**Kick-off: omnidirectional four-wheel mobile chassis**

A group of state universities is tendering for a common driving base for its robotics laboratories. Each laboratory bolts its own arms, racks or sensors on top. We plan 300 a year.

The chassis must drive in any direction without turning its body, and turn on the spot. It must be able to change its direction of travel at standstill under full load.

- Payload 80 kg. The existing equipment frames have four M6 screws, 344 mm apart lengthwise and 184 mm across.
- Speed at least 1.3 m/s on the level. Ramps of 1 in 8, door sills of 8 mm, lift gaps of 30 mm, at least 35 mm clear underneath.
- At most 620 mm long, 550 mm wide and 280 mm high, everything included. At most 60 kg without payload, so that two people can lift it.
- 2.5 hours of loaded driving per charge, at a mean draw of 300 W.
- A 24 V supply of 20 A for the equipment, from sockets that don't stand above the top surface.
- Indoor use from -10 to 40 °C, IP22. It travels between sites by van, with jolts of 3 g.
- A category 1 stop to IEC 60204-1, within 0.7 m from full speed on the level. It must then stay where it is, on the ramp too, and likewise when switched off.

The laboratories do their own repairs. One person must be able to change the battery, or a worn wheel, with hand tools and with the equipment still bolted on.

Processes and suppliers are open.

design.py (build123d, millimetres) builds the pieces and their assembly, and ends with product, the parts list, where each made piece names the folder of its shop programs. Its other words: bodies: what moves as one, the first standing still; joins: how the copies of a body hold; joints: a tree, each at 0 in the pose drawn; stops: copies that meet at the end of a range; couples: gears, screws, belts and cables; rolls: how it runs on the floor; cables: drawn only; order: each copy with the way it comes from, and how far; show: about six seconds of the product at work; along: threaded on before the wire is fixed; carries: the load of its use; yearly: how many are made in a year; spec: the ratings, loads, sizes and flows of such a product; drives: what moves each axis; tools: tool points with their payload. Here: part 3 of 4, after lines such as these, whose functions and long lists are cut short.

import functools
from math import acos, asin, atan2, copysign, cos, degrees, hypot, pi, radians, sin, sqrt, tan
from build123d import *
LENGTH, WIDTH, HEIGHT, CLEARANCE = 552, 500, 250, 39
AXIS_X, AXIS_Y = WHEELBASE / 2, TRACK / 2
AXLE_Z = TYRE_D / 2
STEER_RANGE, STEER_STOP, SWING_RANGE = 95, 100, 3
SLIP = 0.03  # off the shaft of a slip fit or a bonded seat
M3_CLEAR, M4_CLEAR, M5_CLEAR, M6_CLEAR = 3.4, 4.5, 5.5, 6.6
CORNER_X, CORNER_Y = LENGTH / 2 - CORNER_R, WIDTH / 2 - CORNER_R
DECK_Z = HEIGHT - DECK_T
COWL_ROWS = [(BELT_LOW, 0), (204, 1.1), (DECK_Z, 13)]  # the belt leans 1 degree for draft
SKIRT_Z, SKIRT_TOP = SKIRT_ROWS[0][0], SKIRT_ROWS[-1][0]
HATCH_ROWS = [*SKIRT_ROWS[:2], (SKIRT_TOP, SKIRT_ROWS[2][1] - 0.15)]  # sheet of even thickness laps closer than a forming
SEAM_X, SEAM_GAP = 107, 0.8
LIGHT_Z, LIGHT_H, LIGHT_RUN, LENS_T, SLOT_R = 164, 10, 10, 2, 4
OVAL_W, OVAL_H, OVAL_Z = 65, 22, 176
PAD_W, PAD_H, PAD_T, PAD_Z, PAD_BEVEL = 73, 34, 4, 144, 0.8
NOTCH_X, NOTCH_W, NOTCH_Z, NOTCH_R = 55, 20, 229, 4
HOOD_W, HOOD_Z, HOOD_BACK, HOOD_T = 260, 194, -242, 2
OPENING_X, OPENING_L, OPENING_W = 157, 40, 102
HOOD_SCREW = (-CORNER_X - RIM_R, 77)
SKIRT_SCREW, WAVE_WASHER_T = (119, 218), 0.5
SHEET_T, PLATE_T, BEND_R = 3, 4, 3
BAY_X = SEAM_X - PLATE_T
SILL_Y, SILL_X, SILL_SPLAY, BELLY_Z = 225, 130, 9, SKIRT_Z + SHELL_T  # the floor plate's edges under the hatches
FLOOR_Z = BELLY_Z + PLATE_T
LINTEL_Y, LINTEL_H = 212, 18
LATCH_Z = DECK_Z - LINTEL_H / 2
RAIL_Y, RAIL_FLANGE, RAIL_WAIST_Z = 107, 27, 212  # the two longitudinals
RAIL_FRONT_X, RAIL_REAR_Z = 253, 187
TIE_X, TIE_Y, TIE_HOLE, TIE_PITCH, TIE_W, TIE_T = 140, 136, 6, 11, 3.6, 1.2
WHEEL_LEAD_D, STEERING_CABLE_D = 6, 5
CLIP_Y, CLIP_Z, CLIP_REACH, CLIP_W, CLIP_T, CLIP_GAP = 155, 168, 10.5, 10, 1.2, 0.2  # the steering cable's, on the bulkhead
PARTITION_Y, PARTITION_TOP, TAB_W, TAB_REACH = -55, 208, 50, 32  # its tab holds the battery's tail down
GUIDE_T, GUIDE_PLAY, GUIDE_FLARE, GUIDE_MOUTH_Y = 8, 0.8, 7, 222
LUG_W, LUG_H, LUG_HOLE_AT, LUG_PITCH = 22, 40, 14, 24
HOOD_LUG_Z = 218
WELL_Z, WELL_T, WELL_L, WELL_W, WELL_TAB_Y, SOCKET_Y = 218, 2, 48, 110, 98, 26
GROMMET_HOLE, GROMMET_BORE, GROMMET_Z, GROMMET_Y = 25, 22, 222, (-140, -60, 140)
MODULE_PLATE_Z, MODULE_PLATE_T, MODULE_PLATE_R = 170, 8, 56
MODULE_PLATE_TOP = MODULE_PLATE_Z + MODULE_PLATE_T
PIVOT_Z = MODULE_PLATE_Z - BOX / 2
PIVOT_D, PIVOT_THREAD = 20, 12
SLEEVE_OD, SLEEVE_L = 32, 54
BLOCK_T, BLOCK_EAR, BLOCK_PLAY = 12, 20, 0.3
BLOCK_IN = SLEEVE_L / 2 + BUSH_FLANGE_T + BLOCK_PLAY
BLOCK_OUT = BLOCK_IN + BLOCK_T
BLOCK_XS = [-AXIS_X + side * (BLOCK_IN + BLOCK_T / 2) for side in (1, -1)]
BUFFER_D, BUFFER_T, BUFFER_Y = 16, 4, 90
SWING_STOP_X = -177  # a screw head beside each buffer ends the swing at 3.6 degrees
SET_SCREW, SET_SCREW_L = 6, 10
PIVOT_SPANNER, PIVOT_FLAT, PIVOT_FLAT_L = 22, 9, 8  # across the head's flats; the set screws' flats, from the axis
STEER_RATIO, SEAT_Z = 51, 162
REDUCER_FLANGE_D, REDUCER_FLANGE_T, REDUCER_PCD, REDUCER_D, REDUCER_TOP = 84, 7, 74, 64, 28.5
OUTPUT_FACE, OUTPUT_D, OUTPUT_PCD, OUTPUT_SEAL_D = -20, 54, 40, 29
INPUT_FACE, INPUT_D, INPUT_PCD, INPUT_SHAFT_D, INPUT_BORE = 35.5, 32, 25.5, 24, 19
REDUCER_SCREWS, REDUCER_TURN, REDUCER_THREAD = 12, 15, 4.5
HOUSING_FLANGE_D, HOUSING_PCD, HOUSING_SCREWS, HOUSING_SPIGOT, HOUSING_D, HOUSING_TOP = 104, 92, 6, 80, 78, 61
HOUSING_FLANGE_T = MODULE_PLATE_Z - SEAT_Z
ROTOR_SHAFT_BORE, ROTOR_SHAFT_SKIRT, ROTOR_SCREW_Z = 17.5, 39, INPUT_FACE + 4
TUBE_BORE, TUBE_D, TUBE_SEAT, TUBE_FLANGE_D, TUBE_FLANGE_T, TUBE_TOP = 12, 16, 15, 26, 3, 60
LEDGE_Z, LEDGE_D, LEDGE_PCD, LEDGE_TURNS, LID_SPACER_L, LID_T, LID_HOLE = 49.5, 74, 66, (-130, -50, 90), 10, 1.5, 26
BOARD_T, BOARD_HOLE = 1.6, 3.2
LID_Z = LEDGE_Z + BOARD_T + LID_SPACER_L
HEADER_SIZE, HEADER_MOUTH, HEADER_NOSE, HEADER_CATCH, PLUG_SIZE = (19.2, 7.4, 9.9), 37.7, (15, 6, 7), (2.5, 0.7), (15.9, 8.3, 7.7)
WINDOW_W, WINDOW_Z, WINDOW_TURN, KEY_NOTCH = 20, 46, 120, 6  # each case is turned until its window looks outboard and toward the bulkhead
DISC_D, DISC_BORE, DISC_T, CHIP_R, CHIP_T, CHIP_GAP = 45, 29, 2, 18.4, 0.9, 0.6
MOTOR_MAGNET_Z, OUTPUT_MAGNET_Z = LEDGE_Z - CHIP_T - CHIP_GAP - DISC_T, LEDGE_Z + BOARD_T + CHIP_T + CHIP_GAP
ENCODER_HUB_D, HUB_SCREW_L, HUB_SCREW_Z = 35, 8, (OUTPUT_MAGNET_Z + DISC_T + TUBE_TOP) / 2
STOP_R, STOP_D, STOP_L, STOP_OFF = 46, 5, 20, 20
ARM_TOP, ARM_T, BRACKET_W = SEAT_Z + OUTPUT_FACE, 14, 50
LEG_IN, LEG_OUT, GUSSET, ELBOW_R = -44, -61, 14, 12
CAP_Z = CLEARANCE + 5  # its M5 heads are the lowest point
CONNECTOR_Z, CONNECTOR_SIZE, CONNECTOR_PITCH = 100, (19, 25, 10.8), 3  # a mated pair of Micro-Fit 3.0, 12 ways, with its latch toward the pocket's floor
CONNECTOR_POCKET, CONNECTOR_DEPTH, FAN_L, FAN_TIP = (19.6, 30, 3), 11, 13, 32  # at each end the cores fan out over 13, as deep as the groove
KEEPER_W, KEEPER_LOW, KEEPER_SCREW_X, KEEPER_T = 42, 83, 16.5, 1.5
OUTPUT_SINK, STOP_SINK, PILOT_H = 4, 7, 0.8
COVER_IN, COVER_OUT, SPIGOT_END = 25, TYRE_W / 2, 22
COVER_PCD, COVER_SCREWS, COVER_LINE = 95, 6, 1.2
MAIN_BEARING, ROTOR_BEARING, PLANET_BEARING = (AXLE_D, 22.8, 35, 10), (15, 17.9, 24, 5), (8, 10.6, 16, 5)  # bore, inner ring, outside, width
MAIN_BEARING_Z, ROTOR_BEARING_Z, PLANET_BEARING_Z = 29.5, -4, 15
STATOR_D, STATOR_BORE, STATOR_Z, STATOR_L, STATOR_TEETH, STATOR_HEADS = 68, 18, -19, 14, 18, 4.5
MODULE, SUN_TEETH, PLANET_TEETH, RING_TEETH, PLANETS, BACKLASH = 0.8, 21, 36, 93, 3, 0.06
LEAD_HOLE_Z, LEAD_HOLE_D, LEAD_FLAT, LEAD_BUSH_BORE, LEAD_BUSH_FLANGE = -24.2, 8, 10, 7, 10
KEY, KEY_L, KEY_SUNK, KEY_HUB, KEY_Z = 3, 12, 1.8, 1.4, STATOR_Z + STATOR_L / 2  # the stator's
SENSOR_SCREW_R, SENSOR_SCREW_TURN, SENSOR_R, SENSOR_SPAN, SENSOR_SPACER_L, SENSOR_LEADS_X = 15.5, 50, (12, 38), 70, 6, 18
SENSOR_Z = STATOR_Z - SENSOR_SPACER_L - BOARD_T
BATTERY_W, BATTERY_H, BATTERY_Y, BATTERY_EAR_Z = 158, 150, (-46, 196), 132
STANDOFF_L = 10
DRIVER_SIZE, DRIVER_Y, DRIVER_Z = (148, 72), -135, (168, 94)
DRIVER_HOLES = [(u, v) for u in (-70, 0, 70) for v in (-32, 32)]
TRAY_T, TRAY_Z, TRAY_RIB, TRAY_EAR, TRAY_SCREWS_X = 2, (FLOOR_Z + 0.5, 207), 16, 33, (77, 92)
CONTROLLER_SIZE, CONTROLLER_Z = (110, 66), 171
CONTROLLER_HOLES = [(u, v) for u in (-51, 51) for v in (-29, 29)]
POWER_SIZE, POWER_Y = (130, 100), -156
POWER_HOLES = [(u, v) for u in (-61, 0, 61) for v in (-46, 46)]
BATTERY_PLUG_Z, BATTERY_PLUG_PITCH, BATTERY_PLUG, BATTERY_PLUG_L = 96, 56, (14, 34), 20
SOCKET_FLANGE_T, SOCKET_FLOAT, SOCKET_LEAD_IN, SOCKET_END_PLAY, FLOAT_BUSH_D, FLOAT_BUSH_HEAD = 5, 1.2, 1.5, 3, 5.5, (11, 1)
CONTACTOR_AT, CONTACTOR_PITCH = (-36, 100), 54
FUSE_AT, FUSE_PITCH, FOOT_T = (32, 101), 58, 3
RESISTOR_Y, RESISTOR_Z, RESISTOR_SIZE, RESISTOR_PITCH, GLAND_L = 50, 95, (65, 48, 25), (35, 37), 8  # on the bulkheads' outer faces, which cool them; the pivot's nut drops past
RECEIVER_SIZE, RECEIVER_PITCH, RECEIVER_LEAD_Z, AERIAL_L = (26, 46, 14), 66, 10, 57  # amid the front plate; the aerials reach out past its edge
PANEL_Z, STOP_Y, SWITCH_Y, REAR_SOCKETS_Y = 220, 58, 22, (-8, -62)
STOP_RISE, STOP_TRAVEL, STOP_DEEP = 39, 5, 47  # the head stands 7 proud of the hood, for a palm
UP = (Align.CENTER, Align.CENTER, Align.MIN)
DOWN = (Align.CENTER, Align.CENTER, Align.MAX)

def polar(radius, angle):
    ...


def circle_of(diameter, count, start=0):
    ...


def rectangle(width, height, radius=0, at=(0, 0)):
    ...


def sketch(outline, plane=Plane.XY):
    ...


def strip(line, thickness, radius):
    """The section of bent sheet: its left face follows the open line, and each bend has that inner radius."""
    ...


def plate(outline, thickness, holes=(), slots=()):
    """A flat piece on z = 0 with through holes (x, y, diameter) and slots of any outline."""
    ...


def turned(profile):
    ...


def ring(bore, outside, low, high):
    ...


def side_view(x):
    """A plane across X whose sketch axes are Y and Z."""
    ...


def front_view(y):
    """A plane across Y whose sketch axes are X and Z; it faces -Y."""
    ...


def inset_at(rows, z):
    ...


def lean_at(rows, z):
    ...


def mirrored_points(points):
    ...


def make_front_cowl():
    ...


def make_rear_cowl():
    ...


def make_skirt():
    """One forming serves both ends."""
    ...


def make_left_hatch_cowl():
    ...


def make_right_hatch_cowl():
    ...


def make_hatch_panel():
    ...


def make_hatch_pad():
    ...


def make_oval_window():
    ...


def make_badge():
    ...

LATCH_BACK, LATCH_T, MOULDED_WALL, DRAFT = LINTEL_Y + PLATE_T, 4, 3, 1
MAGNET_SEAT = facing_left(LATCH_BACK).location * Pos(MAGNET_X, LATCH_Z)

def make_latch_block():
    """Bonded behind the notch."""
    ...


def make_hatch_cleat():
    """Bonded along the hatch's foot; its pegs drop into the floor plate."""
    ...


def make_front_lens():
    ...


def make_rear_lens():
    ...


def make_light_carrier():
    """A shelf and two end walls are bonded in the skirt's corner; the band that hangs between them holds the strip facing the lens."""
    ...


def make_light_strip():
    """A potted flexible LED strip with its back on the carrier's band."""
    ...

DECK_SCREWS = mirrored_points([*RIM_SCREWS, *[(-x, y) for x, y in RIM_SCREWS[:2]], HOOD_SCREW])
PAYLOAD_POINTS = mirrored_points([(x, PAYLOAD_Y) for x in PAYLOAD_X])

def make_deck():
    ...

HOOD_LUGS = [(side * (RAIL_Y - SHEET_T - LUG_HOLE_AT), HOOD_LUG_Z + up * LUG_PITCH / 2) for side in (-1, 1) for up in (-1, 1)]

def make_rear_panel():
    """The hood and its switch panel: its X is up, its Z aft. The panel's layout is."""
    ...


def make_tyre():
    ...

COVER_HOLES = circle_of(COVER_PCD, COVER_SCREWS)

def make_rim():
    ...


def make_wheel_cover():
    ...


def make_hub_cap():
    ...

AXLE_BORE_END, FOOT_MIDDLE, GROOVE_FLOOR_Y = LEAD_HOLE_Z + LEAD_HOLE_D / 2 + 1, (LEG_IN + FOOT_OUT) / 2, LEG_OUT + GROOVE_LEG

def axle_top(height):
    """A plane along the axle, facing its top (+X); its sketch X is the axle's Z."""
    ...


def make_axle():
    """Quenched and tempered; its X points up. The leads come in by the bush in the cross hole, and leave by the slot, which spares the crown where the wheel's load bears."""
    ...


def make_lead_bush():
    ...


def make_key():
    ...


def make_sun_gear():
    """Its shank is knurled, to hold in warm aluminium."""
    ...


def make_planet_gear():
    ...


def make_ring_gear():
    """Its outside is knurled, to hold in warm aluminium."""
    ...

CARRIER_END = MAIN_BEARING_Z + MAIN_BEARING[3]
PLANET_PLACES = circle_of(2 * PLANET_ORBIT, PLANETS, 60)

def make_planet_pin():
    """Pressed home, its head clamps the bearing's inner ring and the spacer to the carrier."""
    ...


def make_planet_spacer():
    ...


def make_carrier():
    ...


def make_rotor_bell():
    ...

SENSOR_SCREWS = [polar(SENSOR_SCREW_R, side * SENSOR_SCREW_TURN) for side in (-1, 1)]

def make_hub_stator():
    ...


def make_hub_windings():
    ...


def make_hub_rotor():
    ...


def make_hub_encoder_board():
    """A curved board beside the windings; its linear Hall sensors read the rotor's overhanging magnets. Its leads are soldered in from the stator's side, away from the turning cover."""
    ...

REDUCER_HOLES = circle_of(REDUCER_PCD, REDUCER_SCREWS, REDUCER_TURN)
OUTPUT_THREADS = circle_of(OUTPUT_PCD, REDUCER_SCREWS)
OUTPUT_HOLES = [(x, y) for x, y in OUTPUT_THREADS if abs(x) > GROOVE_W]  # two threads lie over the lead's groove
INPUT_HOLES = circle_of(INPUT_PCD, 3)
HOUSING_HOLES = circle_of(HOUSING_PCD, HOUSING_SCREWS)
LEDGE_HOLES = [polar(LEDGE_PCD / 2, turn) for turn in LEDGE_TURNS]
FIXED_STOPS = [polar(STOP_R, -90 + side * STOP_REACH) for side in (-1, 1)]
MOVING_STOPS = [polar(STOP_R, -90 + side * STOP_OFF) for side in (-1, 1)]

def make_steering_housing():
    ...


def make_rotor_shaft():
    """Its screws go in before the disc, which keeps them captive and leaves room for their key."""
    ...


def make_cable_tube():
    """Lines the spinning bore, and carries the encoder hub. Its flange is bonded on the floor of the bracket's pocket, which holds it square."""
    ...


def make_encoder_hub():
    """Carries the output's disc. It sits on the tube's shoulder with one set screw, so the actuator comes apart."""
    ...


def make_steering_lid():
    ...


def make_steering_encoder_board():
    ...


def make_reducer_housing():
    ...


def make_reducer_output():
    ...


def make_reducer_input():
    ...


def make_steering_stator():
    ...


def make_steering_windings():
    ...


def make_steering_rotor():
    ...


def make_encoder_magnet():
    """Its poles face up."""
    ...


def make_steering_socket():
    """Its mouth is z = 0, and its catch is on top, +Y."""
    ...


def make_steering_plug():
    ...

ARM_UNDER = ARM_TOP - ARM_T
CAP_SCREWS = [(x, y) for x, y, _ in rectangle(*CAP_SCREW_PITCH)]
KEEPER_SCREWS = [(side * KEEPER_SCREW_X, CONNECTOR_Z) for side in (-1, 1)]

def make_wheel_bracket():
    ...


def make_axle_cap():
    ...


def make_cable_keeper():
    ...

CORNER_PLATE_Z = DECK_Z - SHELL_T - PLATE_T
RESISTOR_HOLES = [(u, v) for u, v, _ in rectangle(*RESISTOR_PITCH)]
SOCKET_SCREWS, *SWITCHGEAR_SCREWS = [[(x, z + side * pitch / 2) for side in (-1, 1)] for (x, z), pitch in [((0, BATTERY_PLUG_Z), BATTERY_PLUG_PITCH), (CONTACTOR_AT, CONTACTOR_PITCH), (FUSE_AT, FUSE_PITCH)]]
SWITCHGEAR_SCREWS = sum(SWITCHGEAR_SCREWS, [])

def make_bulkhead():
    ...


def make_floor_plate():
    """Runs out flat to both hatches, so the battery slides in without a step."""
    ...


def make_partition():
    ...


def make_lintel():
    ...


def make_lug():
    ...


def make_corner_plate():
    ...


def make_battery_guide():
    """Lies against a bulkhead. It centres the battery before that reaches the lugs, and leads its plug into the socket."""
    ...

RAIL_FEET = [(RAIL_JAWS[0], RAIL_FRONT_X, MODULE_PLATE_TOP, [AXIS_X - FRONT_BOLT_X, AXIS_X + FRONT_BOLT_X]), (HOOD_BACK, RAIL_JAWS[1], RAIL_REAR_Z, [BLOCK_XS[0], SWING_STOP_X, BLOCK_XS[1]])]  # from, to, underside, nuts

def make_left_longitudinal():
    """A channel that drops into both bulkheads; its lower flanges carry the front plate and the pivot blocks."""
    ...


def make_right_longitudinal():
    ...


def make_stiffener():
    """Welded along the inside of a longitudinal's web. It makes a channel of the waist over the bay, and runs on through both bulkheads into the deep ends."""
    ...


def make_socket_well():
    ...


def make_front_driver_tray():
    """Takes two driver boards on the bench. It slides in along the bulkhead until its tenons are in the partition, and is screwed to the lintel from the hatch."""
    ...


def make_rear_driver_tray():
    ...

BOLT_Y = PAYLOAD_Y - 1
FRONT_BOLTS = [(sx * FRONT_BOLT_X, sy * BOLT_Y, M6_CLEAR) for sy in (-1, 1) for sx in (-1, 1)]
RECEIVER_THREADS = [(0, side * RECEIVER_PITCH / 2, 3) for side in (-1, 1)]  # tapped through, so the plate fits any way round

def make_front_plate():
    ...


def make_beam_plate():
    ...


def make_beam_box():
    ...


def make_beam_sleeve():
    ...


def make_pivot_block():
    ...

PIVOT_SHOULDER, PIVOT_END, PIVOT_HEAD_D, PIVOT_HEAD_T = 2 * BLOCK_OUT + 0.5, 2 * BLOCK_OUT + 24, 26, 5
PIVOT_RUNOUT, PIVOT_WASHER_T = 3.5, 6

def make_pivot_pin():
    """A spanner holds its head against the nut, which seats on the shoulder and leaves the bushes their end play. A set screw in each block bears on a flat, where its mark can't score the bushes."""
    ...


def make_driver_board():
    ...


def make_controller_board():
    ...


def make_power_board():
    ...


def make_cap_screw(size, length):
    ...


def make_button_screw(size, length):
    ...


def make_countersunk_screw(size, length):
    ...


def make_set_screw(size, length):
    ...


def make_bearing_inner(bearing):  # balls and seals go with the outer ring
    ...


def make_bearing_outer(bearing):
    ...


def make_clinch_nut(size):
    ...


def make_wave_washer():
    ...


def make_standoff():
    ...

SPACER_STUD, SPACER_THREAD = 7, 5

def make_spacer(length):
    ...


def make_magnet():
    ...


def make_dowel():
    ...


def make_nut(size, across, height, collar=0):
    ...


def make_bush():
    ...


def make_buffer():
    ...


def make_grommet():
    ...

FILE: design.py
def make_cable_tie():
    """Drawn round a wheel lead, through a corner plate whose underside is z = 0."""
    def loop(wall):
        half, low, top = WHEEL_LEAD_D / 2 + 0.2 + wall, -WHEEL_LEAD_D - 0.1 - wall, PLATE_T + wall
        return sketch([(half, low, WHEEL_LEAD_D / 2 + wall), (half, top, wall), (-half, top, wall), (-half, low, WHEEL_LEAD_D / 2 + wall)], Plane.YZ)

    with BuildPart() as tie:
        extrude(loop(TIE_T), TIE_W / 2, both=True)
        with Locations((0, 0, -WHEEL_LEAD_D - 0.2)):
            Box(6.2, 6.4, 4.6, align=DOWN)
        extrude(loop(0), TIE_W, both=True, mode=Mode.SUBTRACT)
    return tie.part


CLIP_AXIS, CLIP_TOP = STEERING_CABLE_D / 2 + CLIP_T, 2 * CLIP_T + CLIP_GAP


def make_cable_clip():
    """A P-clip on z = 0, round a cable that runs along Y."""
    end = CLIP_REACH + CLIP_W / 2
    with BuildPart() as clip:
        with BuildSketch(Plane.XZ):
            with Locations((0, CLIP_AXIS)):
                Circle(CLIP_AXIS)
            Rectangle(end, CLIP_TOP, align=Align.MIN)
            with Locations((0, CLIP_AXIS)):
                Circle(STEERING_CABLE_D / 2, mode=Mode.SUBTRACT)
            with Locations((0.5, CLIP_T)):
                Rectangle(end, CLIP_GAP, align=Align.MIN, mode=Mode.SUBTRACT)
        extrude(amount=CLIP_W / 2, both=True)
        fillet(clip.edges().filter_by(Axis.Z).group_by(Axis.X)[-1], 0.4 * CLIP_W)
        with Locations((CLIP_REACH, 0)):
            Hole(4.4 / 2)
    return clip.part


# ---- Bought electrical units; a panel's front face is z = 0
BATTERY_EARS = [(side * (BAY_X - LUG_HOLE_AT), BATTERY_EAR_Z + up * LUG_PITCH / 2) for side in (-1, 1) for up in (-1, 1)]
BATTERY_FACE_T = 2


def make_battery():
    """A cased pack with a face plate, a handle, and a drawer plug at its back."""
    back, front = BATTERY_Y
    with BuildPart() as pack:
        extrude(sketch(rectangle(BATTERY_W, BATTERY_H, 4, (0, FLOOR_Z + BATTERY_H / 2)), front_view(front)), front - back)
        extrude(sketch(rectangle(2 * BAY_X - 8, 70, 5, (0, BATTERY_EAR_Z)), front_view(front)), -BATTERY_FACE_T)
        with Locations(*[front_view(front) * Pos(x, z) for x, z in BATTERY_EARS]):
            Cylinder(M5_CLEAR / 2, 2 * BATTERY_FACE_T, mode=Mode.SUBTRACT)
        extrude(sketch(strip([(-55, front), (-55, front + 32), (55, front + 32), (55, front)], 7, 6), Plane.XY.offset(BATTERY_EAR_Z)), 7, both=True)
        extrude(sketch(rectangle(*BATTERY_PLUG, 2, (0, BATTERY_PLUG_Z)), front_view(back)), BATTERY_PLUG_L)
    return pack.part


def flanged_unit(width, length, height, pitch, foot=FOOT_T, hole=M4_CLEAR):
    """A block on a foot with a screw hole at each end."""
    with BuildPart() as unit:
        add(plate(rectangle(width, pitch + hole + 5.5, 4), foot, [(0, side * pitch / 2, hole) for side in (-1, 1)]))
        extrude(sketch(rectangle(width, length, 3)), height)
    return unit.part


def make_battery_socket():
    """It floats on its two bushes, and its pocket is deeper than the plug reaches."""
    pocket = lambda wider, z: sketch(rectangle(BATTERY_PLUG[0] + 2 * wider, BATTERY_PLUG[1] + 2 * wider, 2 + wider), Plane.XY.offset(z))
    with BuildPart() as socket:
        add(flanged_unit(BATTERY_PLUG[0] + 10, BATTERY_PLUG[1] + 8, 26, BATTERY_PLUG_PITCH, SOCKET_FLANGE_T, FLOAT_BUSH_D + 2 * SOCKET_FLOAT))
        extrude(pocket(0.05, 0), PARTITION_Y - BATTERY_Y[0] + BATTERY_PLUG_L + SOCKET_END_PLAY, mode=Mode.SUBTRACT)
        loft([pocket(SOCKET_LEAD_IN, 0), pocket(0.05, 2 * SOCKET_LEAD_IN)], ruled=True, mode=Mode.SUBTRACT)
    return socket.part


FLOAT_BUSH_L = SOCKET_FLANGE_T + 0.2


def make_socket_bush():
    head, top = FLOAT_BUSH_HEAD[0] / 2, FLOAT_BUSH_L + FLOAT_BUSH_HEAD[1]
    return turned([(2.1, 0), (FLOAT_BUSH_D / 2, 0), (FLOAT_BUSH_D / 2, FLOAT_BUSH_L), (head, FLOAT_BUSH_L), (head, top), (2.1, top)])


def make_resistor():
    """Aluminium clad; its two-core lead is potted in a gland, and nothing live is bare."""
    length, width, height = RESISTOR_SIZE
    with BuildPart() as resistor:
        add(plate(rectangle(length, width), FOOT_T, [(u, v, M4_CLEAR) for u, v in RESISTOR_HOLES]))
        extrude(sketch([(13.5, 0), (13.5, height, 6), (-13.5, height, 6), (-13.5, 0)], Plane.YZ), length / 2, both=True)
        with Locations(side_view(-length / 2) * Pos(0, height / 2)):
            Cylinder(5, GLAND_L, align=DOWN)
    return resistor.part


def make_wheel_connector():
    return plate(rectangle(*CONNECTOR_SIZE[:2], 0.5), CONNECTOR_SIZE[2])


def make_contactor():
    with BuildPart() as contactor:
        add(flanged_unit(40, 40, 42, CONTACTOR_PITCH))
        with Locations(*[(0, side * 10, 42) for side in (-1, 1)]):
            Cylinder(4, 6, align=UP)
    return contactor.part


def make_fuse_holder():
    return flanged_unit(22, 48, 24, FUSE_PITCH)


def make_receiver():
    width, _, height = RECEIVER_SIZE
    with BuildPart() as receiver:
        add(flanged_unit(*RECEIVER_SIZE, RECEIVER_PITCH, hole=M3_CLEAR))
        with Locations(*[Location((width / 2, side * 12, height / 2), (0, 90, 0)) for side in (-1, 1)]):
            Cylinder(1.5, AERIAL_L, align=UP)
    return receiver.part


def make_stop_body():
    return turned([(0, -13), (11, -13), (11, 0), (14.75, 0), (14.75, 11, 1.2), (9.15, 11), (9.15, 5), (0, 5)])


def make_stop_head():
    with BuildPart() as head:
        revolve(sketch([(0, 10.2), (9, 10.2), (9, 20), (20, 20, 1.5), (20, STOP_RISE, 9.5), (0, STOP_RISE)], Plane.XZ), Axis.Z)
    return head.part


def make_stop_contacts():
    with BuildPart() as contacts:
        extrude(sketch(rectangle(29.5, 29.5, 2), Plane.XY.offset(-13)), -6)
        with Locations((0, 0, -19)), GridLocations(10, 0, 2, 1):
            Box(9.7, 38, STOP_DEEP - 19, align=DOWN)
        with Locations((0, 0, 8 - STOP_DEEP)), GridLocations(10, 38, 2, 2):  # wire entries
            Box(4.5, 12, 4.5, mode=Mode.SUBTRACT)
        with Locations((0, 0, -STOP_DEEP)), GridLocations(10, 28, 2, 2):  # sunk terminal screws
            Cylinder(3.25, 1, align=UP, mode=Mode.SUBTRACT)
    return contacts.part


def make_stop_nut():
    with BuildPart() as nut:
        add(ring(22, 29, -HOOD_T - 6, -HOOD_T))
        with Locations((0, 0, -HOOD_T)), PolarLocations(14.5, 12):
            Hole(1.45)
    return nut.part


def make_switch_body():
    with BuildPart() as body:
        add(turned([(0, -30), (8.5, -30), (8.5, -16), (9.5, -16), (9.5, 0), (11, 0), (11, 1.2), (10.2, 2), (8.45, 2), (8.45, 1.75), (7.35, 1.75), (7.35, -3.1), (0, -3.1)]))
        with Locations((0, 0, -30)), Locations((0, 0), *[polar(4.75, angle) for angle in range(0, 360, 90)]):  # solder tabs
            Box(0.5, 2.8, 7, align=DOWN)
    return body.part


def make_switch_button():
    return turned([(0, -0.5), (7.25, -0.5), (7.25, 2.3, 0.25), (0, 2.3)])


def make_switch_nut():
    with BuildPart() as nut:
        with BuildSketch(Plane.XY.offset(-HOOD_T)):
            RegularPolygon(11, 6, major_radius=False)
            Circle(9.54, mode=Mode.SUBTRACT)
        extrude(amount=-3)
    return nut.part


def make_socket():
    return turned([(0, -18), (9, -18), (9, -12), (11, -12), (11, 0), (15, 0), (15, 2.5), (11, 2.5), (11, 13), (9, 13), (9, 4), (0, 4)])


def make_metal_cap():
    with BuildPart() as cap:
        add(turned([(11, 6), (14, 6), (14, 19, 0.8), (1.5, 19), (1.5, 23), (2.5, 23), (2.5, 24.5), (0, 24.5), (0, 13), (11, 13)]))
        with PolarLocations(18.5, 8):
            Hole(6)
    return cap.part


def make_round_cap():
    return turned([(11, 4), (14, 4), (14, 14.5), (12, 16), (6, 17), (0, 17), (0, 13), (11, 13)])


# ---- Places
CORNERS = {"right front": (1, -1), "right rear": (-1, -1), "left rear": (-1, 1), "left front": (1, 1)}
FLIP, HALF_TURN = Rot(180, 0, 0), Rot(0, 0, 180)
MODULES = [Pos(sx * AXIS_X, sy * AXIS_Y) * Rot(0, 0, 90 - 90 * sy) for sx, sy in CORNERS.values()]
SEATS = [module * Pos(0, 0, SEAT_Z) for module in MODULES]
CASES = [seat * Rot(0, 0, -sx * sy * WINDOW_TURN) for seat, (sx, sy) in zip(SEATS, CORNERS.values())]
HEADERS = [case * front_view(-HEADER_MOUTH).location * Pos(0, LEDGE_Z + BOARD_T + HEADER_SIZE[1] / 2) for case in CASES]
HUBS = [module * Plane(origin=(0, 0, AXLE_Z), x_dir=(0, 0, 1), z_dir=(0, 1, 0)).location for module in MODULES]
ENDS = SIDES = [Rot(0, 0, 0), HALF_TURN]  # front and rear; left and right
SHELL_CORNERS = [Pos(sx * CORNER_X, sy * CORNER_Y, LIGHT_Z) * Rot(0, 0, degrees(atan2(sy, sx)) - 45) for sx, sy in CORNERS.values()]
PLANET_SPOTS = [Pos(x, y) for x, y in PLANET_PLACES]


def facing(origin, normal, across=None):
    return Plane(origin=origin, x_dir=across, z_dir=normal).location


def on_wall(rows, z, sunk=0):
    """A place on the outside of the front wall, facing out."""
    out = Vector(cos(radians(lean_at(rows, z))), 0, sin(radians(lean_at(rows, z))))
    return facing(Vector(LENGTH / 2 - inset_at(rows, z), 0, z) - out * sunk, out, (0, 1, 0))

def at_points(points, z):
    return [Pos(x, y, z) for x, y, *_ in points]


def at_each(places, *spots):
    return [place * spot for place in places for spot in spots]


def copies(piece, places, *spots):
    return [place * piece for place in (at_each(places, *spots) if spots else places)]


HOOD = facing((HOOD_BACK, 0, PANEL_Z), (-1, 0, 0), (0, 0, 1))
PANEL = HOOD * Pos(0, 0, HOOD_T)
WELL = Pos(OPENING_X, 0, WELL_Z)
SOCKETS = [*[WELL * Pos(0, side * SOCKET_Y, WELL_T) for side in (-1, 1)], *[PANEL * Pos(0, y) for y in REAR_SOCKETS_Y]]  # accessory, data, accessory, charging
PARTITION = front_view(PARTITION_Y).location
PIVOT = facing((-AXIS_X, 0, PIVOT_Z), (1, 0, 0), (0, 1, 0))
DRIVERS = [facing((sx * (BAY_X - STANDOFF_L), DRIVER_Y, DRIVER_Z[sy > 0]), (-sx, 0, 0), (0, sx, 0)) for sx, sy in CORNERS.values()]  # motor plugs up, with a finger's room over their latches
RESISTORS = [facing((sx * SEAM_X, RESISTOR_Y, RESISTOR_Z), (sx, 0, 0), (0, 1, 0)) for sx in (1, -1)]
CLIPS = [facing((sx * SEAM_X, sy * (CLIP_Y - CLIP_REACH), CLIP_Z), (sx, 0, 0), (0, sy, 0)) for sx, sy in CORNERS.values()]
CONTROLLER = PARTITION * Pos(0, CONTROLLER_Z, STANDOFF_L - PLATE_T)
POWER = Pos(0, POWER_Y, BELLY_Z + STANDOFF_L)
BOARD_POSTS = [*at_each(DRIVERS, *at_points(DRIVER_HOLES, 0)), *at_each([CONTROLLER], *at_points(CONTROLLER_HOLES, 0)), *at_each([POWER], *at_points(POWER_HOLES, 0))]
RECEIVER = Pos(AXIS_X, 0, MODULE_PLATE_TOP)
LATCHES = [facing((NOTCH_X, side * (LATCH_BACK + LATCH_T), LATCH_Z), (0, side, 0)) for side in (1, -1)]
LATCH_BLOCKS = [Pos(NOTCH_X, 0) * side for side in SIDES]
FRAME_NUTS = [Pos(x, side * BOLT_Y, under + SHEET_T) for side in (-1, 1) for _, _, under, nuts in RAIL_FEET for x in nuts]

if __name__ == "__main__":
    assembly = Compound(children=[
        *copies(make_bulkhead(), [side_view(BAY_X).location, side_view(-SEAM_X).location]),  # Bulkhead
        Pos(0, 0, BELLY_Z) * make_floor_plate(),  # Floor plate-1
        PARTITION * Pos(0, 0, -PLATE_T) * make_partition(),  # Partition-1
        *copies(make_battery_guide(), [Pos(0, 0, FLOOR_Z), Pos(0, 0, FLOOR_Z + GUIDE_T) * Rot(0, 180, 0)]),  # Battery guide
        *copies(make_lintel(), SIDES, front_view(LINTEL_Y + PLATE_T).location),  # Lintel
        make_left_longitudinal(),  # Left longitudinal-1
        make_right_longitudinal(),  # Right longitudinal-1
        *copies(make_stiffener(), SIDES[::-1], Pos(0, 0, RAIL_WAIST_Z)),  # Stiffener
        *copies(make_lug(), [facing((side * BAY_X, BATTERY_Y[1], BATTERY_EAR_Z), (0, -1, 0), (-side, 0, 0)) for side in (1, -1)]),  # Lug
        *copies(make_lug(), [facing((HOOD_BACK, side * (RAIL_Y - SHEET_T), HOOD_LUG_Z), (1, 0, 0), (0, -side, 0)) for side in (1, -1)]),  # Lug
        *copies(make_corner_plate(), [facing((0, 0, CORNER_PLATE_Z + PLATE_T * (sx != sy)), (0, 0, sx * sy), (sx, 0, 0)) for sx, sy in CORNERS.values()]),  # Corner plate
        WELL * make_socket_well(),  # Socket well-1
        *copies(make_clinch_nut(6), FRAME_NUTS),  # Frame nut
        *copies(make_clinch_nut(6), at_points(PAYLOAD_POINTS, DECK_Z - SHEET_T), FLIP),  # Payload nut
        *copies(make_clinch_nut(4), at_points(mirrored_points([HOOD_SCREW]), DECK_Z - HOOD_T), FLIP),  # Deck nut
        *copies(make_standoff(), BOARD_POSTS, Pos(0, 0, -STANDOFF_L)),  # Standoff
        *copies(make_grommet(), [facing((side * BAY_X, y, GROMMET_Z), (side, 0, 0)) for side in (1, -1) for y in GROMMET_Y]),  # Grommet
        *copies(make_buffer(), at_points(mirrored_points([(-AXIS_X, BUFFER_Y)]), RAIL_REAR_Z)),  # Swing buffer
        *copies(make_button_screw(6, 10), at_points(mirrored_points([(SWING_STOP_X, BOLT_Y)]), RAIL_REAR_Z), FLIP),  # Swing stop screw, thread lock
        Pos(AXIS_X, 0, MODULE_PLATE_Z) * make_front_plate(),  # Front plate-1
        *copies(make_cap_screw(6, 16), [Pos(AXIS_X + x, y, MODULE_PLATE_Z) for x, y, _ in FRONT_BOLTS], FLIP),  # Front plate screw
        Pos(-AXIS_X, 0, MODULE_PLATE_Z) * make_beam_plate(),  # Beam plate-1
        Pos(-AXIS_X, 0, PIVOT_Z) * make_beam_box(),  # Beam box-1
        PIVOT * make_beam_sleeve(),  # Beam sleeve-1
        *copies(make_bush(), [PIVOT * FLIP, PIVOT], Pos(0, 0, SLEEVE_L / 2)),  # Pivot bush
        *copies(make_pivot_block(), [PIVOT], Pos(0, 0, BLOCK_IN), Pos(0, 0, -BLOCK_OUT)),  # Pivot block
        PIVOT * Pos(0, 0, -BLOCK_OUT) * make_pivot_pin(),  # Pivot pin-1
        PIVOT * Pos(0, 0, PIVOT_SHOULDER - BLOCK_OUT) * ring(13, 30, 0, PIVOT_WASHER_T),  # Pivot washer-1
        PIVOT * Pos(0, 0, PIVOT_SHOULDER - BLOCK_OUT + PIVOT_WASHER_T) * make_nut(PIVOT_THREAD, 18, 10.8, 3.6),  # Pivot lock nut-1
        *copies(make_set_screw(SET_SCREW, SET_SCREW_L), [Pos(x, 0, PIVOT_Z - PIVOT_FLAT - SET_SCREW_L) for x in BLOCK_XS], FLIP),  # Pivot set screw, thread lock
        *copies(make_cap_screw(6, 30), at_points(mirrored_points([(x, BOLT_Y) for x in BLOCK_XS]), RAIL_REAR_Z - BLOCK_EAR), FLIP),  # Pivot block screw
        *copies(make_steering_housing(), CASES),  # Steering housing
        *copies(make_cap_screw(5, 16), SEATS, *at_points(HOUSING_HOLES, MODULE_PLATE_TOP - SEAT_Z)),  # Housing screw
        *copies(make_reducer_housing(), SEATS),  # Reducer housing
        *copies(make_reducer_output(), SEATS),  # Reducer output
        *copies(make_reducer_input(), SEATS),  # Reducer input
        *copies(make_cap_screw(3, 14), at_each(SEATS, *at_points(REDUCER_HOLES, -REDUCER_FLANGE_T)), FLIP),  # Reducer screw
        *copies(make_steering_stator(), CASES),  # Steering motor stator
        *copies(make_steering_windings(), CASES),  # Steering motor windings
        *copies(make_steering_rotor(), SEATS),  # Steering motor rotor
        *copies(make_rotor_shaft(), SEATS),  # Rotor shaft
        *copies(make_cap_screw(3, 8), SEATS, *at_points(INPUT_HOLES, ROTOR_SCREW_Z)),  # Rotor screw, thread lock
        *copies(make_encoder_magnet(), SEATS, Pos(0, 0, MOTOR_MAGNET_Z)),  # Motor encoder magnet
        *copies(make_encoder_magnet(), SEATS, Pos(0, 0, OUTPUT_MAGNET_Z + DISC_T) * FLIP),  # Output encoder magnet
        *copies(make_encoder_hub(), CASES),  # Encoder hub
        *copies(make_set_screw(3, HUB_SCREW_L), CASES, side_view((TUBE_SEAT - SLIP) / 2 + HUB_SCREW_L).location * Pos(0, HUB_SCREW_Z)),  # Encoder hub screw, thread lock
        *copies(make_cable_tube(), SEATS),  # Cable tube
        *copies(make_steering_encoder_board(), CASES, Pos(0, 0, LEDGE_Z)),  # Steering encoder board
        *copies(make_steering_socket(), HEADERS),  # Steering socket
        *copies(make_steering_plug(), HEADERS),  # Steering plug
        *copies(make_spacer(LID_SPACER_L), CASES, *at_points(LEDGE_HOLES, LEDGE_Z + BOARD_T)),  # Lid spacer
        *copies(make_steering_lid(), CASES, Pos(0, 0, LID_Z)),  # Steering lid
        *copies(make_button_screw(3, 6), CASES, *at_points(LEDGE_HOLES, LID_Z + LID_T)),  # Lid screw, thread lock
        *copies(make_dowel(), SEATS, *at_points(FIXED_STOPS, HOUSING_FLANGE_T - STOP_L)),  # Fixed stop pin
        *copies(make_dowel(), MODULES, *at_points(MOVING_STOPS, ARM_TOP - STOP_SINK)),  # Moving stop pin
        *copies(make_wheel_bracket(), MODULES),  # Wheel bracket
        *copies(make_cap_screw(3, 14), at_each(MODULES, *at_points(OUTPUT_HOLES, ARM_UNDER + OUTPUT_SINK)), FLIP),  # Output screw, thread lock
        *copies(make_axle_cap(), MODULES, Pos(0, FOOT_MIDDLE, CAP_Z)),  # Axle cap
        *copies(make_cap_screw(5, 25), at_each(MODULES, *[Pos(x, FOOT_MIDDLE + y, CAP_Z) for x, y in CAP_SCREWS]), FLIP),  # Axle cap screw, thread lock
        *copies(make_wheel_connector(), MODULES, front_view(LEG_OUT + CONNECTOR_DEPTH).location * Pos(0, CONNECTOR_Z)),  # Wheel connector
        *copies(make_cable_keeper(), MODULES, front_view(LEG_OUT).location),  # Cable keeper
        *copies(make_button_screw(3, 8), MODULES, *[front_view(LEG_OUT - KEEPER_T).location * Pos(x, z) for x, z in KEEPER_SCREWS]),  # Keeper screw, thread lock
        *copies(make_axle(), HUBS),  # Axle
        *copies(make_lead_bush(), HUBS, axle_top(LEAD_FLAT).location * Pos(LEAD_HOLE_Z, 0)),  # Lead bush
        *copies(make_key(), HUBS, axle_top(STATOR_BORE / 2 - KEY_SUNK).location * Pos(KEY_Z, 0)),  # Key
        *copies(make_hub_stator(), HUBS),  # Hub motor stator
        *copies(make_hub_windings(), HUBS),  # Hub motor windings
        *copies(make_hub_rotor(), HUBS),  # Hub motor rotor
        *copies(make_spacer(SENSOR_SPACER_L), at_each(HUBS, *at_points(SENSOR_SCREWS, STATOR_Z)), FLIP),  # Encoder spacer
        *copies(make_hub_encoder_board(), HUBS, Pos(0, 0, SENSOR_Z)),  # Hub encoder board
        *copies(make_button_screw(3, 6), at_each(HUBS, *at_points(SENSOR_SCREWS, SENSOR_Z)), FLIP),  # Encoder screw, thread lock
        *copies(make_rotor_bell(), HUBS),  # Rotor bell
        *copies(make_bearing_inner(ROTOR_BEARING), HUBS, Pos(0, 0, ROTOR_BEARING_Z), Pos(0, 0, ROTOR_BEARING_Z + ROTOR_BEARING[3])),  # Rotor bearing inner
        *copies(make_bearing_outer(ROTOR_BEARING), HUBS, Pos(0, 0, ROTOR_BEARING_Z), Pos(0, 0, ROTOR_BEARING_Z + ROTOR_BEARING[3])),  # Rotor bearing outer
        *copies(make_sun_gear(), HUBS, Rot(0, 0, 60)),  # Sun gear
        *copies(make_carrier(), HUBS),  # Carrier
        *copies(make_planet_pin(), HUBS, *PLANET_SPOTS),  # Planet pin
        *copies(make_planet_spacer(), HUBS, *PLANET_SPOTS),  # Planet spacer
        *copies(make_planet_gear(), at_each(HUBS, *PLANET_SPOTS), Rot(0, 0, 180 / PLANET_TEETH)),  # Planet gear
        *copies(make_bearing_inner(PLANET_BEARING), at_each(HUBS, *PLANET_SPOTS), Pos(0, 0, PLANET_BEARING_Z)),  # Planet bearing inner
        *copies(make_bearing_outer(PLANET_BEARING), at_each(HUBS, *PLANET_SPOTS), Pos(0, 0, PLANET_BEARING_Z)),  # Planet bearing outer
        *copies(ring(3.2, 12, 0, 1), HUBS, Pos(0, 0, CARRIER_END)),  # Carrier washer
        *copies(make_button_screw(3, 8), HUBS, Pos(0, 0, CARRIER_END + 1)),  # Carrier screw, thread lock
        *copies(make_ring_gear(), HUBS, Rot(0, 0, 60)),  # Ring gear
        *copies(make_rim(), HUBS),  # Rim
        *copies(make_tyre(), HUBS),  # Tyre
        *copies(make_wheel_cover(), HUBS, Pos(0, 0, 0), FLIP),  # Wheel cover
        *copies(make_bearing_inner(MAIN_BEARING), at_each(HUBS, Pos(0, 0, 0), FLIP), Pos(0, 0, MAIN_BEARING_Z)),  # Wheel bearing inner
        *copies(make_bearing_outer(MAIN_BEARING), at_each(HUBS, Pos(0, 0, 0), FLIP), Pos(0, 0, MAIN_BEARING_Z)),  # Wheel bearing outer
        *copies(make_button_screw(3, 10), at_each(HUBS, Pos(0, 0, 0), FLIP), *at_points(COVER_HOLES, COVER_OUT)),  # Cover screw, thread lock
        *copies(make_hub_cap(), HUBS),  # Hub cap
        make_front_driver_tray(),  # Front driver tray-1
        make_rear_driver_tray(),  # Rear driver tray-1
        *copies(make_button_screw(4, 8), [front_view(-LATCH_BACK - TRAY_T).location * Pos(sx * x, LATCH_Z) for sx in (1, -1) for x in TRAY_SCREWS_X]),  # Tray screw, nylon patch
        *copies(make_driver_board(), DRIVERS),  # Driver board
        CONTROLLER * make_controller_board(),  # Controller board-1
        POWER * make_power_board(),  # Power board-1
        *copies(make_button_screw(3, 6), BOARD_POSTS, Pos(0, 0, BOARD_T)),  # Board screw, thread lock
        PARTITION * Pos(0, BATTERY_PLUG_Z) * make_battery_socket(),  # Battery socket-1
        *copies(make_socket_bush(), [PARTITION], *at_points(SOCKET_SCREWS, 0)),  # Socket bush
        *copies(make_button_screw(4, 10), [PARTITION], *at_points(SOCKET_SCREWS, FLOAT_BUSH_L + FLOAT_BUSH_HEAD[1])),  # Socket screw, nylon patch
        PARTITION * Pos(*CONTACTOR_AT) * make_contactor(),  # Contactor-1
        PARTITION * Pos(*FUSE_AT) * make_fuse_holder(),  # Main fuse-1
        *copies(make_button_screw(4, 8), [PARTITION], *at_points(SWITCHGEAR_SCREWS, FOOT_T)),  # Switchgear screw, nylon patch
        RESISTORS[0] * make_resistor(),  # Chopper resistor-1
        RESISTORS[1] * make_resistor(),  # Brake resistor-1
        *copies(make_button_screw(4, 8), RESISTORS, *at_points(RESISTOR_HOLES, FOOT_T)),  # Resistor screw, thread lock
        make_battery(),  # Battery-1
        *copies(make_button_screw(4, 8), [facing((x, BATTERY_Y[1] + BATTERY_FACE_T, z), (0, 1, 0)) for x, z in BATTERY_EARS]),  # Battery screw, thread lock
        RECEIVER * make_receiver(),  # Radio receiver-1
        *copies(make_button_screw(3, 8), [RECEIVER], *at_points(RECEIVER_THREADS, FOOT_T)),  # Receiver screw, nylon patch
        HOOD * make_rear_panel(),  # Rear panel-1
        *copies(make_button_screw(4, 8), [PANEL * Pos(z - PANEL_Z, y) for y, z in HOOD_LUGS]),  # Panel screw, thread lock
        PANEL * Pos(0, STOP_Y) * make_stop_body(),  # Emergency stop body-1
        PANEL * Pos(0, STOP_Y) * make_stop_head(),  # Emergency stop head-1
        PANEL * Pos(0, STOP_Y) * make_stop_nut(),  # Emergency stop nut-1
        PANEL * Pos(0, STOP_Y) * Rot(0, 0, 90) * make_stop_contacts(),  # Emergency stop contacts-1
        PANEL * Pos(0, SWITCH_Y) * make_switch_body(),  # Power switch body-1
        PANEL * Pos(0, SWITCH_Y) * make_switch_button(),  # Power switch button-1
        PANEL * Pos(0, SWITCH_Y) * make_switch_nut(),  # Power switch nut-1
        *copies(make_socket(), SOCKETS[::2]),  # Accessory socket
        SOCKETS[1] * make_socket(),  # Data socket-1
        SOCKETS[3] * make_socket(),  # Charging socket-1
        *copies(make_nut(22, 26, 4), SOCKETS, Pos(0, 0, -WELL_T) * FLIP),  # Socket nut
        *copies(make_metal_cap(), SOCKETS[::2]),  # Metal socket cap
        *copies(make_round_cap(), SOCKETS[1::2]),  # Round socket cap
        *copies(make_cable_tie(), [Pos(sx * TIE_X, sy * TIE_Y, CORNER_PLATE_Z) for sx, sy in CORNERS.values()]),  # Cable tie
        *copies(make_cable_clip(), CLIPS),  # Cable clip
        *copies(make_button_screw(4, 6), CLIPS, Pos(CLIP_REACH, 0, CLIP_TOP)),  # Clip screw, thread lock
        make_front_cowl(),  # Front cowl-1
        HALF_TURN * make_rear_cowl(),  # Rear cowl-1
        *copies(make_skirt(), ENDS),  # Skirt
        *copies(make_front_lens(), SHELL_CORNERS[::3]),  # Front lens
        *copies(make_rear_lens(), SHELL_CORNERS[1:3]),  # Rear lens
        *copies(make_light_carrier(), SHELL_CORNERS),  # Light carrier
        *copies(make_light_strip(), SHELL_CORNERS),  # Light strip
        on_wall(COWL_ROWS, OVAL_Z, LENS_T) * make_oval_window(),  # Oval window-1
        on_wall(COWL_ROWS, DECK_Z - 0.5) * make_badge(),  # Badge-1
        *copies(make_wave_washer(), at_each(ENDS, *at_points(mirrored_points([SKIRT_SCREW]), SKIRT_Z)), FLIP),  # Skirt washer
        *copies(make_button_screw(4, 8), at_each(ENDS, *at_points(mirrored_points([SKIRT_SCREW]), SKIRT_Z - WAVE_WASHER_T)), FLIP),  # Skirt screw
        Pos(0, 0, DECK_Z) * make_deck(),  # Deck-1
        *copies(make_countersunk_screw(4, 12), at_points(DECK_SCREWS, HEIGHT)),  # Deck screw, nylon patch
        *copies(make_set_screw(6, 12), at_points(PAYLOAD_POINTS, HEIGHT)),  # Blanking screw, nylon patch
        make_left_hatch_cowl(),  # Left hatch cowl-1
        HALF_TURN * make_right_hatch_cowl(),  # Right hatch cowl-1
        *copies(make_hatch_panel(), SIDES),  # Hatch panel
        *copies(make_hatch_pad(), SIDES, Pos(0, (WIDTH - LENGTH) / 2) * Rot(0, 0, 90) * on_wall(HATCH_ROWS, PAD_Z)),  # Hatch pad
        *copies(make_hatch_cleat(), SIDES),  # Hatch cleat
        *copies(make_latch_block(), LATCH_BLOCKS),  # Latch block
        *copies(make_magnet(), LATCH_BLOCKS, MAGNET_SEAT * Pos(0, 0, 0.1)),  # Hatch magnet
        *copies(make_wave_washer(), LATCHES),  # Hatch washer
        *copies(make_button_screw(4, 10), LATCHES, Pos(0, 0, WAVE_WASHER_T)),  # Hatch screw
    ])


# ---- The product
def made(name, material, finish):
    return {name: {"folder": name.lower().replace(" ", "_"), "material": material, "finish": finish}}


def bought(what, material, finish, grams, threads=()):
    return {"bought": what, "material": material, "finish": finish, "grams": grams, **({"threads": list(threads)} if threads else {})}


def thread(size, pitch, x, y, start, end, male=False):
    return {"male": male, "d": size, "pitch": pitch, "from": [x, y, start], "to": [x, y, end]}


def spacer(length, grams):
    return bought(f"hexagon standoff M3 x {length}, male-female", "brass", "brass", grams, [thread(3, 0.5, 0, 0, -SPACER_STUD, 0, True), thread(3, 0.5, 0, 0, length, length - SPACER_THREAD)])


def named(piece, *numbers):
    return [f"{piece}-{n}" for n in numbers or (1,)]


def all_of(piece, count):
    return named(piece, *range(1, count + 1))


# Copies of each piece in one corner module
PER_CORNER = {"Housing screw": HOUSING_SCREWS, "Reducer screw": REDUCER_SCREWS, "Output screw, thread lock": len(OUTPUT_HOLES), "Rotor screw, thread lock": 3, "Lid spacer": 3, "Lid screw, thread lock": 3, "Fixed stop pin": 2, "Moving stop pin": 2, "Axle cap screw, thread lock": len(CAP_SCREWS),
              "Keeper screw, thread lock": 2, "Encoder spacer": 2, "Encoder screw, thread lock": 2, "Rotor bearing inner": 2, "Rotor bearing outer": 2, "Planet pin": PLANETS, "Planet spacer": PLANETS, "Planet gear": PLANETS, "Planet bearing inner": PLANETS,
              "Planet bearing outer": PLANETS, "Wheel cover": 2, "Wheel bearing inner": 2, "Wheel bearing outer": 2, "Cover screw, thread lock": 2 * COVER_SCREWS}


def of(corner, *pieces):
    return [f"{piece}-{corner * PER_CORNER.get(piece, 1) + k + 1}" for piece in pieces for k in range(PER_CORNER.get(piece, 1))]


def point(place, *local):
    return [round(v, 3) for v in (place * Pos(*local)).position]


def way(place, *local):
    return [round(v, 4) for v in (place * Pos(*local)).position - place.position]


STEEL, SHAFT_STEEL, GEAR_STEEL = "mild steel S235", "alloy steel 42CrMo4", "case-hardening steel 16MnCr5"
ALUMINIUM, SHEET_ALUMINIUM = "aluminium 6061-T6", "aluminium 5052-H32"
FRAME_PAINT, COWL_GREY, SKIRT_BLACK = "#1c1c1e paint", "#cfcfcb plastic", "#222224 plastic"
REDUCER = "strain wave reducer, hollow unit 17, 51 to 1, 16 N m, bore 19, with crossed roller bearing and seals"
STEERING_MOTOR = "frameless brushless motor 60 x 6, bore 36, 24 V 50 W, 0.16 N m at 3000 rpm"
HUB_MOTOR = "frameless outer-rotor brushless motor 80 x 14, 24 V 150 W, 1.41 N m at 1015 rpm"
STOP_BUTTON = "emergency stop button 22 mm, 40 mm head, twist release, 2 NC"
POWER_SWITCH = "panel push button 19 mm, latching, flush, 5 A, lit 12 V"  # the controller board feeds its light ring from 24 V through a resistor
SOCKET_THREAD = [thread(22, 1, 0, 0, -12, 0, True), thread(22, 1, 0, 0, 2.5, 13, True)]
DRAWER_SOCKET = "drawer connector on floating bushes, 2 poles 75 A and 4 signal pins, 8 mm wipe"
NONIUS_DISC = bought("magnetic nonius disc 45 x 29 x 2, 32 and 31 pole pairs", "bonded ferrite on a steel carrier", "black plastic", 11)
DOWEL = bought("hardened dowel pin 5 m6 x 20, steel, ISO 8734", "hardened steel, 60 HRC", "ground steel", 3.1)
FRAME_PIECES = {"Bulkhead": 2, "Floor plate": 1, "Partition": 1, "Battery guide": 2, "Lintel": 2, "Left longitudinal": 1, "Right longitudinal": 1, "Stiffener": 2, "Lug": 4, "Corner plate": 4, "Socket well": 1}

pieces = {}

for names, material, finish in [
    ([*FRAME_PIECES, "Beam plate", "Beam box", "Beam sleeve"], STEEL, FRAME_PAINT), (["Pivot block"], STEEL, "zinc steel"), (["Axle cap"], "steel C45", "zinc steel"), (["Pivot pin", "Axle", "Carrier"], SHAFT_STEEL, "blackened steel"), (["Sun gear", "Planet gear", "Ring gear"], GEAR_STEEL, "grey steel"),
    (["Planet pin", "Planet spacer"], "steel C45", "bright steel"), (["Front plate", "Rotor shaft", "Cable tube", "Encoder hub", "Rotor bell", "Rim"], ALUMINIUM, "aluminium"), (["Steering housing", "Wheel bracket", "Hub cap"], ALUMINIUM, "black anodised"),
    (["Steering lid", "Cable keeper", "Front driver tray", "Rear driver tray"], SHEET_ALUMINIUM, "aluminium"), (["Deck"], SHEET_ALUMINIUM, "#6e6e70 paint"), (["Rear panel"], SHEET_ALUMINIUM, "#3a3a3c paint"), (["Wheel cover"], "aluminium A380", "#dcdcda paint"),
    (["Tyre"], "rubber NR", "black rubber"), (["Front cowl", "Rear cowl", "Left hatch cowl", "Right hatch cowl"], "ABS", COWL_GREY),
    (["Skirt", "Hatch panel", "Hatch pad", "Hatch cleat", "Latch block"], "ABS", SKIRT_BLACK), (["Light carrier"], "ABS", "white plastic"), (["Front lens", "Rear lens"], "acrylic", "#e2f2f8 plastic"), (["Oval window", "Badge"], "acrylic", "#2e2e30 plastic"),
    (["Driver board", "Controller board", "Power board", "Hub encoder board", "Steering encoder board"], "FR4", "green plastic"),
]:
    for name in names:
        pieces |= made(name, material, finish)
pieces["Pivot pin"]["threads"] = [thread(PIVOT_THREAD, 1.75, 0, 0, PIVOT_SHOULDER + PIVOT_RUNOUT, PIVOT_END, True)]
pieces |= {name: {"bought": standard} for standard, names in {
    "ISO4762 M3x14": ["Reducer screw", "Output screw, thread lock"], "ISO4762 M5x16": ["Housing screw"], "ISO4762 M5x25": ["Axle cap screw, thread lock"], "ISO4762 M6x16": ["Front plate screw"], "ISO4762 M6x30": ["Pivot block screw"],
    "ISO7380 M3x6": ["Lid screw, thread lock", "Encoder screw, thread lock", "Board screw, thread lock"], "ISO7380 M3x8": ["Keeper screw, thread lock", "Carrier screw, thread lock", "Receiver screw, nylon patch"], "ISO7380 M3x10": ["Cover screw, thread lock"], "ISO4762 M3x8": ["Rotor screw, thread lock"],
    "ISO7380 M4x8": ["Switchgear screw, nylon patch", "Skirt screw", "Battery screw, thread lock", "Panel screw, thread lock", "Tray screw, nylon patch", "Resistor screw, thread lock"], "ISO7380 M4x10": ["Hatch screw", "Socket screw, nylon patch"],
    "ISO7380 M6x10": ["Swing stop screw, thread lock"], "ISO4026 M3x8": ["Encoder hub screw, thread lock"], "MAGNET 5x2": ["Hatch magnet"], "ISO10642 M4x12": ["Deck screw, nylon patch"], "ISO7040 M12": ["Pivot lock nut"],
    "ISO7380 M4x6": ["Clip screw, thread lock"], "ISO4026 M6x10": ["Pivot set screw, thread lock"], "ISO4026 M6x12": ["Blanking screw, nylon patch"], "CLINCH M6": ["Frame nut", "Payload nut"], "CLINCH M4": ["Deck nut"], "STANDOFF M3x10": ["Standoff"], "FOOT 16x4": ["Swing buffer"], "DIN137 M4": ["Skirt washer", "Hatch washer"],
    "BEARING 6003": ["Wheel bearing inner", "Wheel bearing outer"], "BEARING 6802": ["Rotor bearing inner", "Rotor bearing outer"], "BEARING 688": ["Planet bearing inner", "Planet bearing outer"],
}.items() for name in names}
pieces["Deck screw, nylon patch"]["finish"] = pieces["Blanking screw, nylon patch"]["finish"] = pieces["Hatch screw"]["finish"] = pieces["Hatch washer"]["finish"] = pieces["Skirt screw"]["finish"] = "blackened steel"
pieces["Cover screw, thread lock"]["finish"] = "stainless steel"
pieces |= {
    "Reducer housing": bought(REDUCER, "alloy steel", "grey steel", 680),
    "Reducer output": bought(REDUCER, "bearing steel", "bright steel", 200, [thread(3, 0.5, x, y, OUTPUT_FACE, OUTPUT_FACE + REDUCER_THREAD) for x, y in OUTPUT_THREADS]),
    "Reducer input": bought(REDUCER, "alloy steel", "bright steel", 120, [thread(3, 0.5, x, y, INPUT_FACE, INPUT_FACE - REDUCER_THREAD) for x, y in circle_of(INPUT_PCD, 6)]),
    "Steering motor stator": bought(STEERING_MOTOR, "laminated silicon steel", "steel", 40),
    "Steering motor windings": bought(STEERING_MOTOR, "copper", "copper", 61),
    "Steering motor rotor": bought(STEERING_MOTOR, "steel ring with neodymium magnets", "nickel", 23),
    "Hub motor stator": bought(HUB_MOTOR, "laminated silicon steel", "steel", 235, [thread(3, 0.5, x, y, STATOR_Z, STATOR_Z + STATOR_L) for x, y in SENSOR_SCREWS]),
    "Hub motor windings": bought(HUB_MOTOR, "copper", "copper", 160),
    "Hub motor rotor": bought(HUB_MOTOR, "steel ring with neodymium magnets", "nickel", 225),
    "Motor encoder magnet": NONIUS_DISC,
    "Output encoder magnet": NONIUS_DISC,
    "Fixed stop pin": DOWEL,
    "Moving stop pin": DOWEL,
    "Lead bush": bought("flanged plain bush 7 x 8 x 6, flange 10, plastic", "PA6", "grey plastic", 0.15),
    "Cable clip": {**bought("nylon P-clip 5 for M4", "PA6", "black plastic", 0.6), "flexible": True},
    "Steering socket": bought("right-angle board header, Micro-Fit 3.0, 10 ways of 8.5 A, keyed", "PA6", "black plastic", 2.2),
    "Steering plug": bought("crimp plug, Micro-Fit 3.0, 10 ways of 8.5 A, keyed and latched", "PA6", "black plastic", 2.2),
    "Cable tie": {**bought("cable tie 3.6 x 140, nylon, 180 N", "PA6", "black plastic", 0.4), "flexible": True},
    "Lid spacer": spacer(LID_SPACER_L, 1.9),
    "Encoder spacer": spacer(SENSOR_SPACER_L, 1.2),
    "Wheel connector": bought("in-line plug and socket, Micro-Fit 3.0, 12 ways of 8.5 A, keyed and latched", "PA6", "black plastic", 6),
    "Key": bought("parallel key DIN6885 A 3 x 3 x 12", "steel C45", "steel", 0.8),
    "Carrier washer": bought("large washer 3.2 x 12 x 1", "steel", "zinc steel", 0.8),
    "Pivot washer": bought("heavy washer DIN7349 13 x 30 x 6", "steel", "zinc steel", 27),
    "Pivot bush": bought("flanged sintered bush 20 x 26 x 20, flange 32 x 3", "sintered bronze SINT-A50, oil-soaked", "bronze", 34),
    "Grommet": {**bought("nylon snap-in grommet 25 x 22, 4 mm panel", "PA6", "black plastic", 1.2), "flexible": True},
    "Battery": bought("lithium iron phosphate battery 24 V 40 Ah, with management board, protection and thermistor", "steel case", "#2a4a78 paint", 11000),
    "Battery socket": bought(DRAWER_SOCKET, "PBT", "grey plastic", 45),
    "Socket bush": bought(DRAWER_SOCKET, "stainless steel", "stainless steel", 1),
    "Contactor": bought("DC contactor 100 A, coil 24 V 4 W", "PBT", "black plastic", 190),
    "Main fuse": bought("MIDI fuse 70 A 32 V in its holder", "PA6", "black plastic", 40),
    "Chopper resistor": bought("aluminium-clad resistor 2 ohm 100 W, with thermal fuse and potted lead 2 x 1.5 mm2", "aluminium", "#b8923a paint", 115),
    "Brake resistor": bought("aluminium-clad resistor 0.33 ohm 100 W, with thermal fuse and potted lead 2 x 2.5 mm2", "aluminium", "#b8923a paint", 115),
    "Radio receiver": bought("2.4 GHz radio receiver 5 V, SBUS, two aerials, in a flanged case", "ABS", "black plastic", 17),
    "Light strip": bought("flexible LED strip in a TPU sheath with adhesive back, 24 V 2 W", "TPU", "white plastic", 5),
    "Emergency stop body": bought(STOP_BUTTON, "PA6", "black plastic", 14, [thread(22, 1.5, 0, 0, -13, -0.5, True)]),
    "Emergency stop head": bought(STOP_BUTTON, "PA6", "#c8201c plastic", 14),
    "Emergency stop nut": bought(STOP_BUTTON, "PA6", "grey plastic", 4, [thread(22, 1.5, 0, 0, -8, -2)]),
    "Emergency stop contacts": bought(STOP_BUTTON, "PA6", "grey plastic", 28),
    "Power switch body": bought(POWER_SWITCH, "stainless steel", "stainless steel", 21.6, [thread(19, 1, 0, 0, -16, 0, True)]),
    "Power switch button": bought(POWER_SWITCH, "stainless steel", "stainless steel", 3.6),
    "Power switch nut": bought(POWER_SWITCH, "brass", "nickel", 4.2, [thread(19, 1, 0, 0, -5, -2)]),
    "Accessory socket": bought("circular panel socket M22, 4 pins, 25 A", "zinc alloy", "nickel", 32, SOCKET_THREAD),
    "Charging socket": bought("circular panel socket M22, 2 pins, 25 A", "zinc alloy", "nickel", 30, SOCKET_THREAD),
    "Data socket": bought("circular panel socket M22, 8 pins, 2 A", "PA6", "black plastic", 12, SOCKET_THREAD),
    "Socket nut": bought("panel nut M22 x 1", "brass", "nickel", 6, [thread(22, 1, 0, 0, 0, 4)]),
    "Metal socket cap": bought("screw cap for a circular socket M22", "zinc alloy", "nickel", 22, [thread(22, 1, 0, 0, 6, 13)]),
    "Round socket cap": bought("plastic screw cap for a circular socket M22", "PA6", "#55555a plastic", 4, [thread(22, 1, 0, 0, 4, 13)]),
}

ACTUATOR_CASE = ["Steering housing", "Housing screw", "Reducer housing", "Reducer screw", "Steering motor stator", "Steering motor windings", "Steering encoder board", "Steering socket", "Steering plug", "Lid spacer", "Steering lid", "Lid screw, thread lock", "Fixed stop pin"]
STEERED = ["Reducer output", "Cable tube", "Encoder hub", "Encoder hub screw, thread lock", "Output encoder magnet", "Wheel connector", "Moving stop pin", "Wheel bracket", "Output screw, thread lock", "Axle cap", "Axle cap screw, thread lock", "Cable keeper", "Keeper screw, thread lock", "Axle", "Lead bush", "Key", "Hub motor stator", "Hub motor windings",
           "Encoder spacer", "Hub encoder board", "Encoder screw, thread lock", "Rotor bearing inner", "Carrier", "Planet pin", "Planet spacer", "Planet bearing inner", "Carrier washer", "Carrier screw, thread lock", "Wheel bearing inner"]
FRAME = [copy for piece, count in FRAME_PIECES.items() for copy in all_of(piece, count)]
bodies = {"frame": FRAME, "rear beam": ["Beam plate-1", "Beam box-1", "Beam sleeve-1", *all_of("Pivot bush", 2), *of(1, *ACTUATOR_CASE), *of(2, *ACTUATOR_CASE)]}
joints = [{"name": "rear swing", "type": "hinge", "on": "frame", "moves": "rear beam", "at": point(PIVOT), "axis": [1, 0, 0], "range": [-SWING_RANGE, SWING_RANGE], "holds_by": "load"}]  # the ground holds it, through both rear wheels
stops = [{"joint": "rear swing", "at": side * SWING_RANGE, "between": ["Beam plate-1", buffer]} for side, buffer in zip((-1, 1), all_of("Swing buffer", 2))]
couples, drives, joins = [], [], []


def join(kind, these, those):
    """Joins the copies in pairs; a single copy on the right takes them all."""
    joins.extend([a, b, kind] for a, b in zip(these, those * len(these) if len(those) == 1 else those))


def hinge(name, on, moves, at, axis, **more):
    joints.append({"name": name, "type": "hinge", "on": on, "moves": moves, "at": at, "axis": axis, **more})
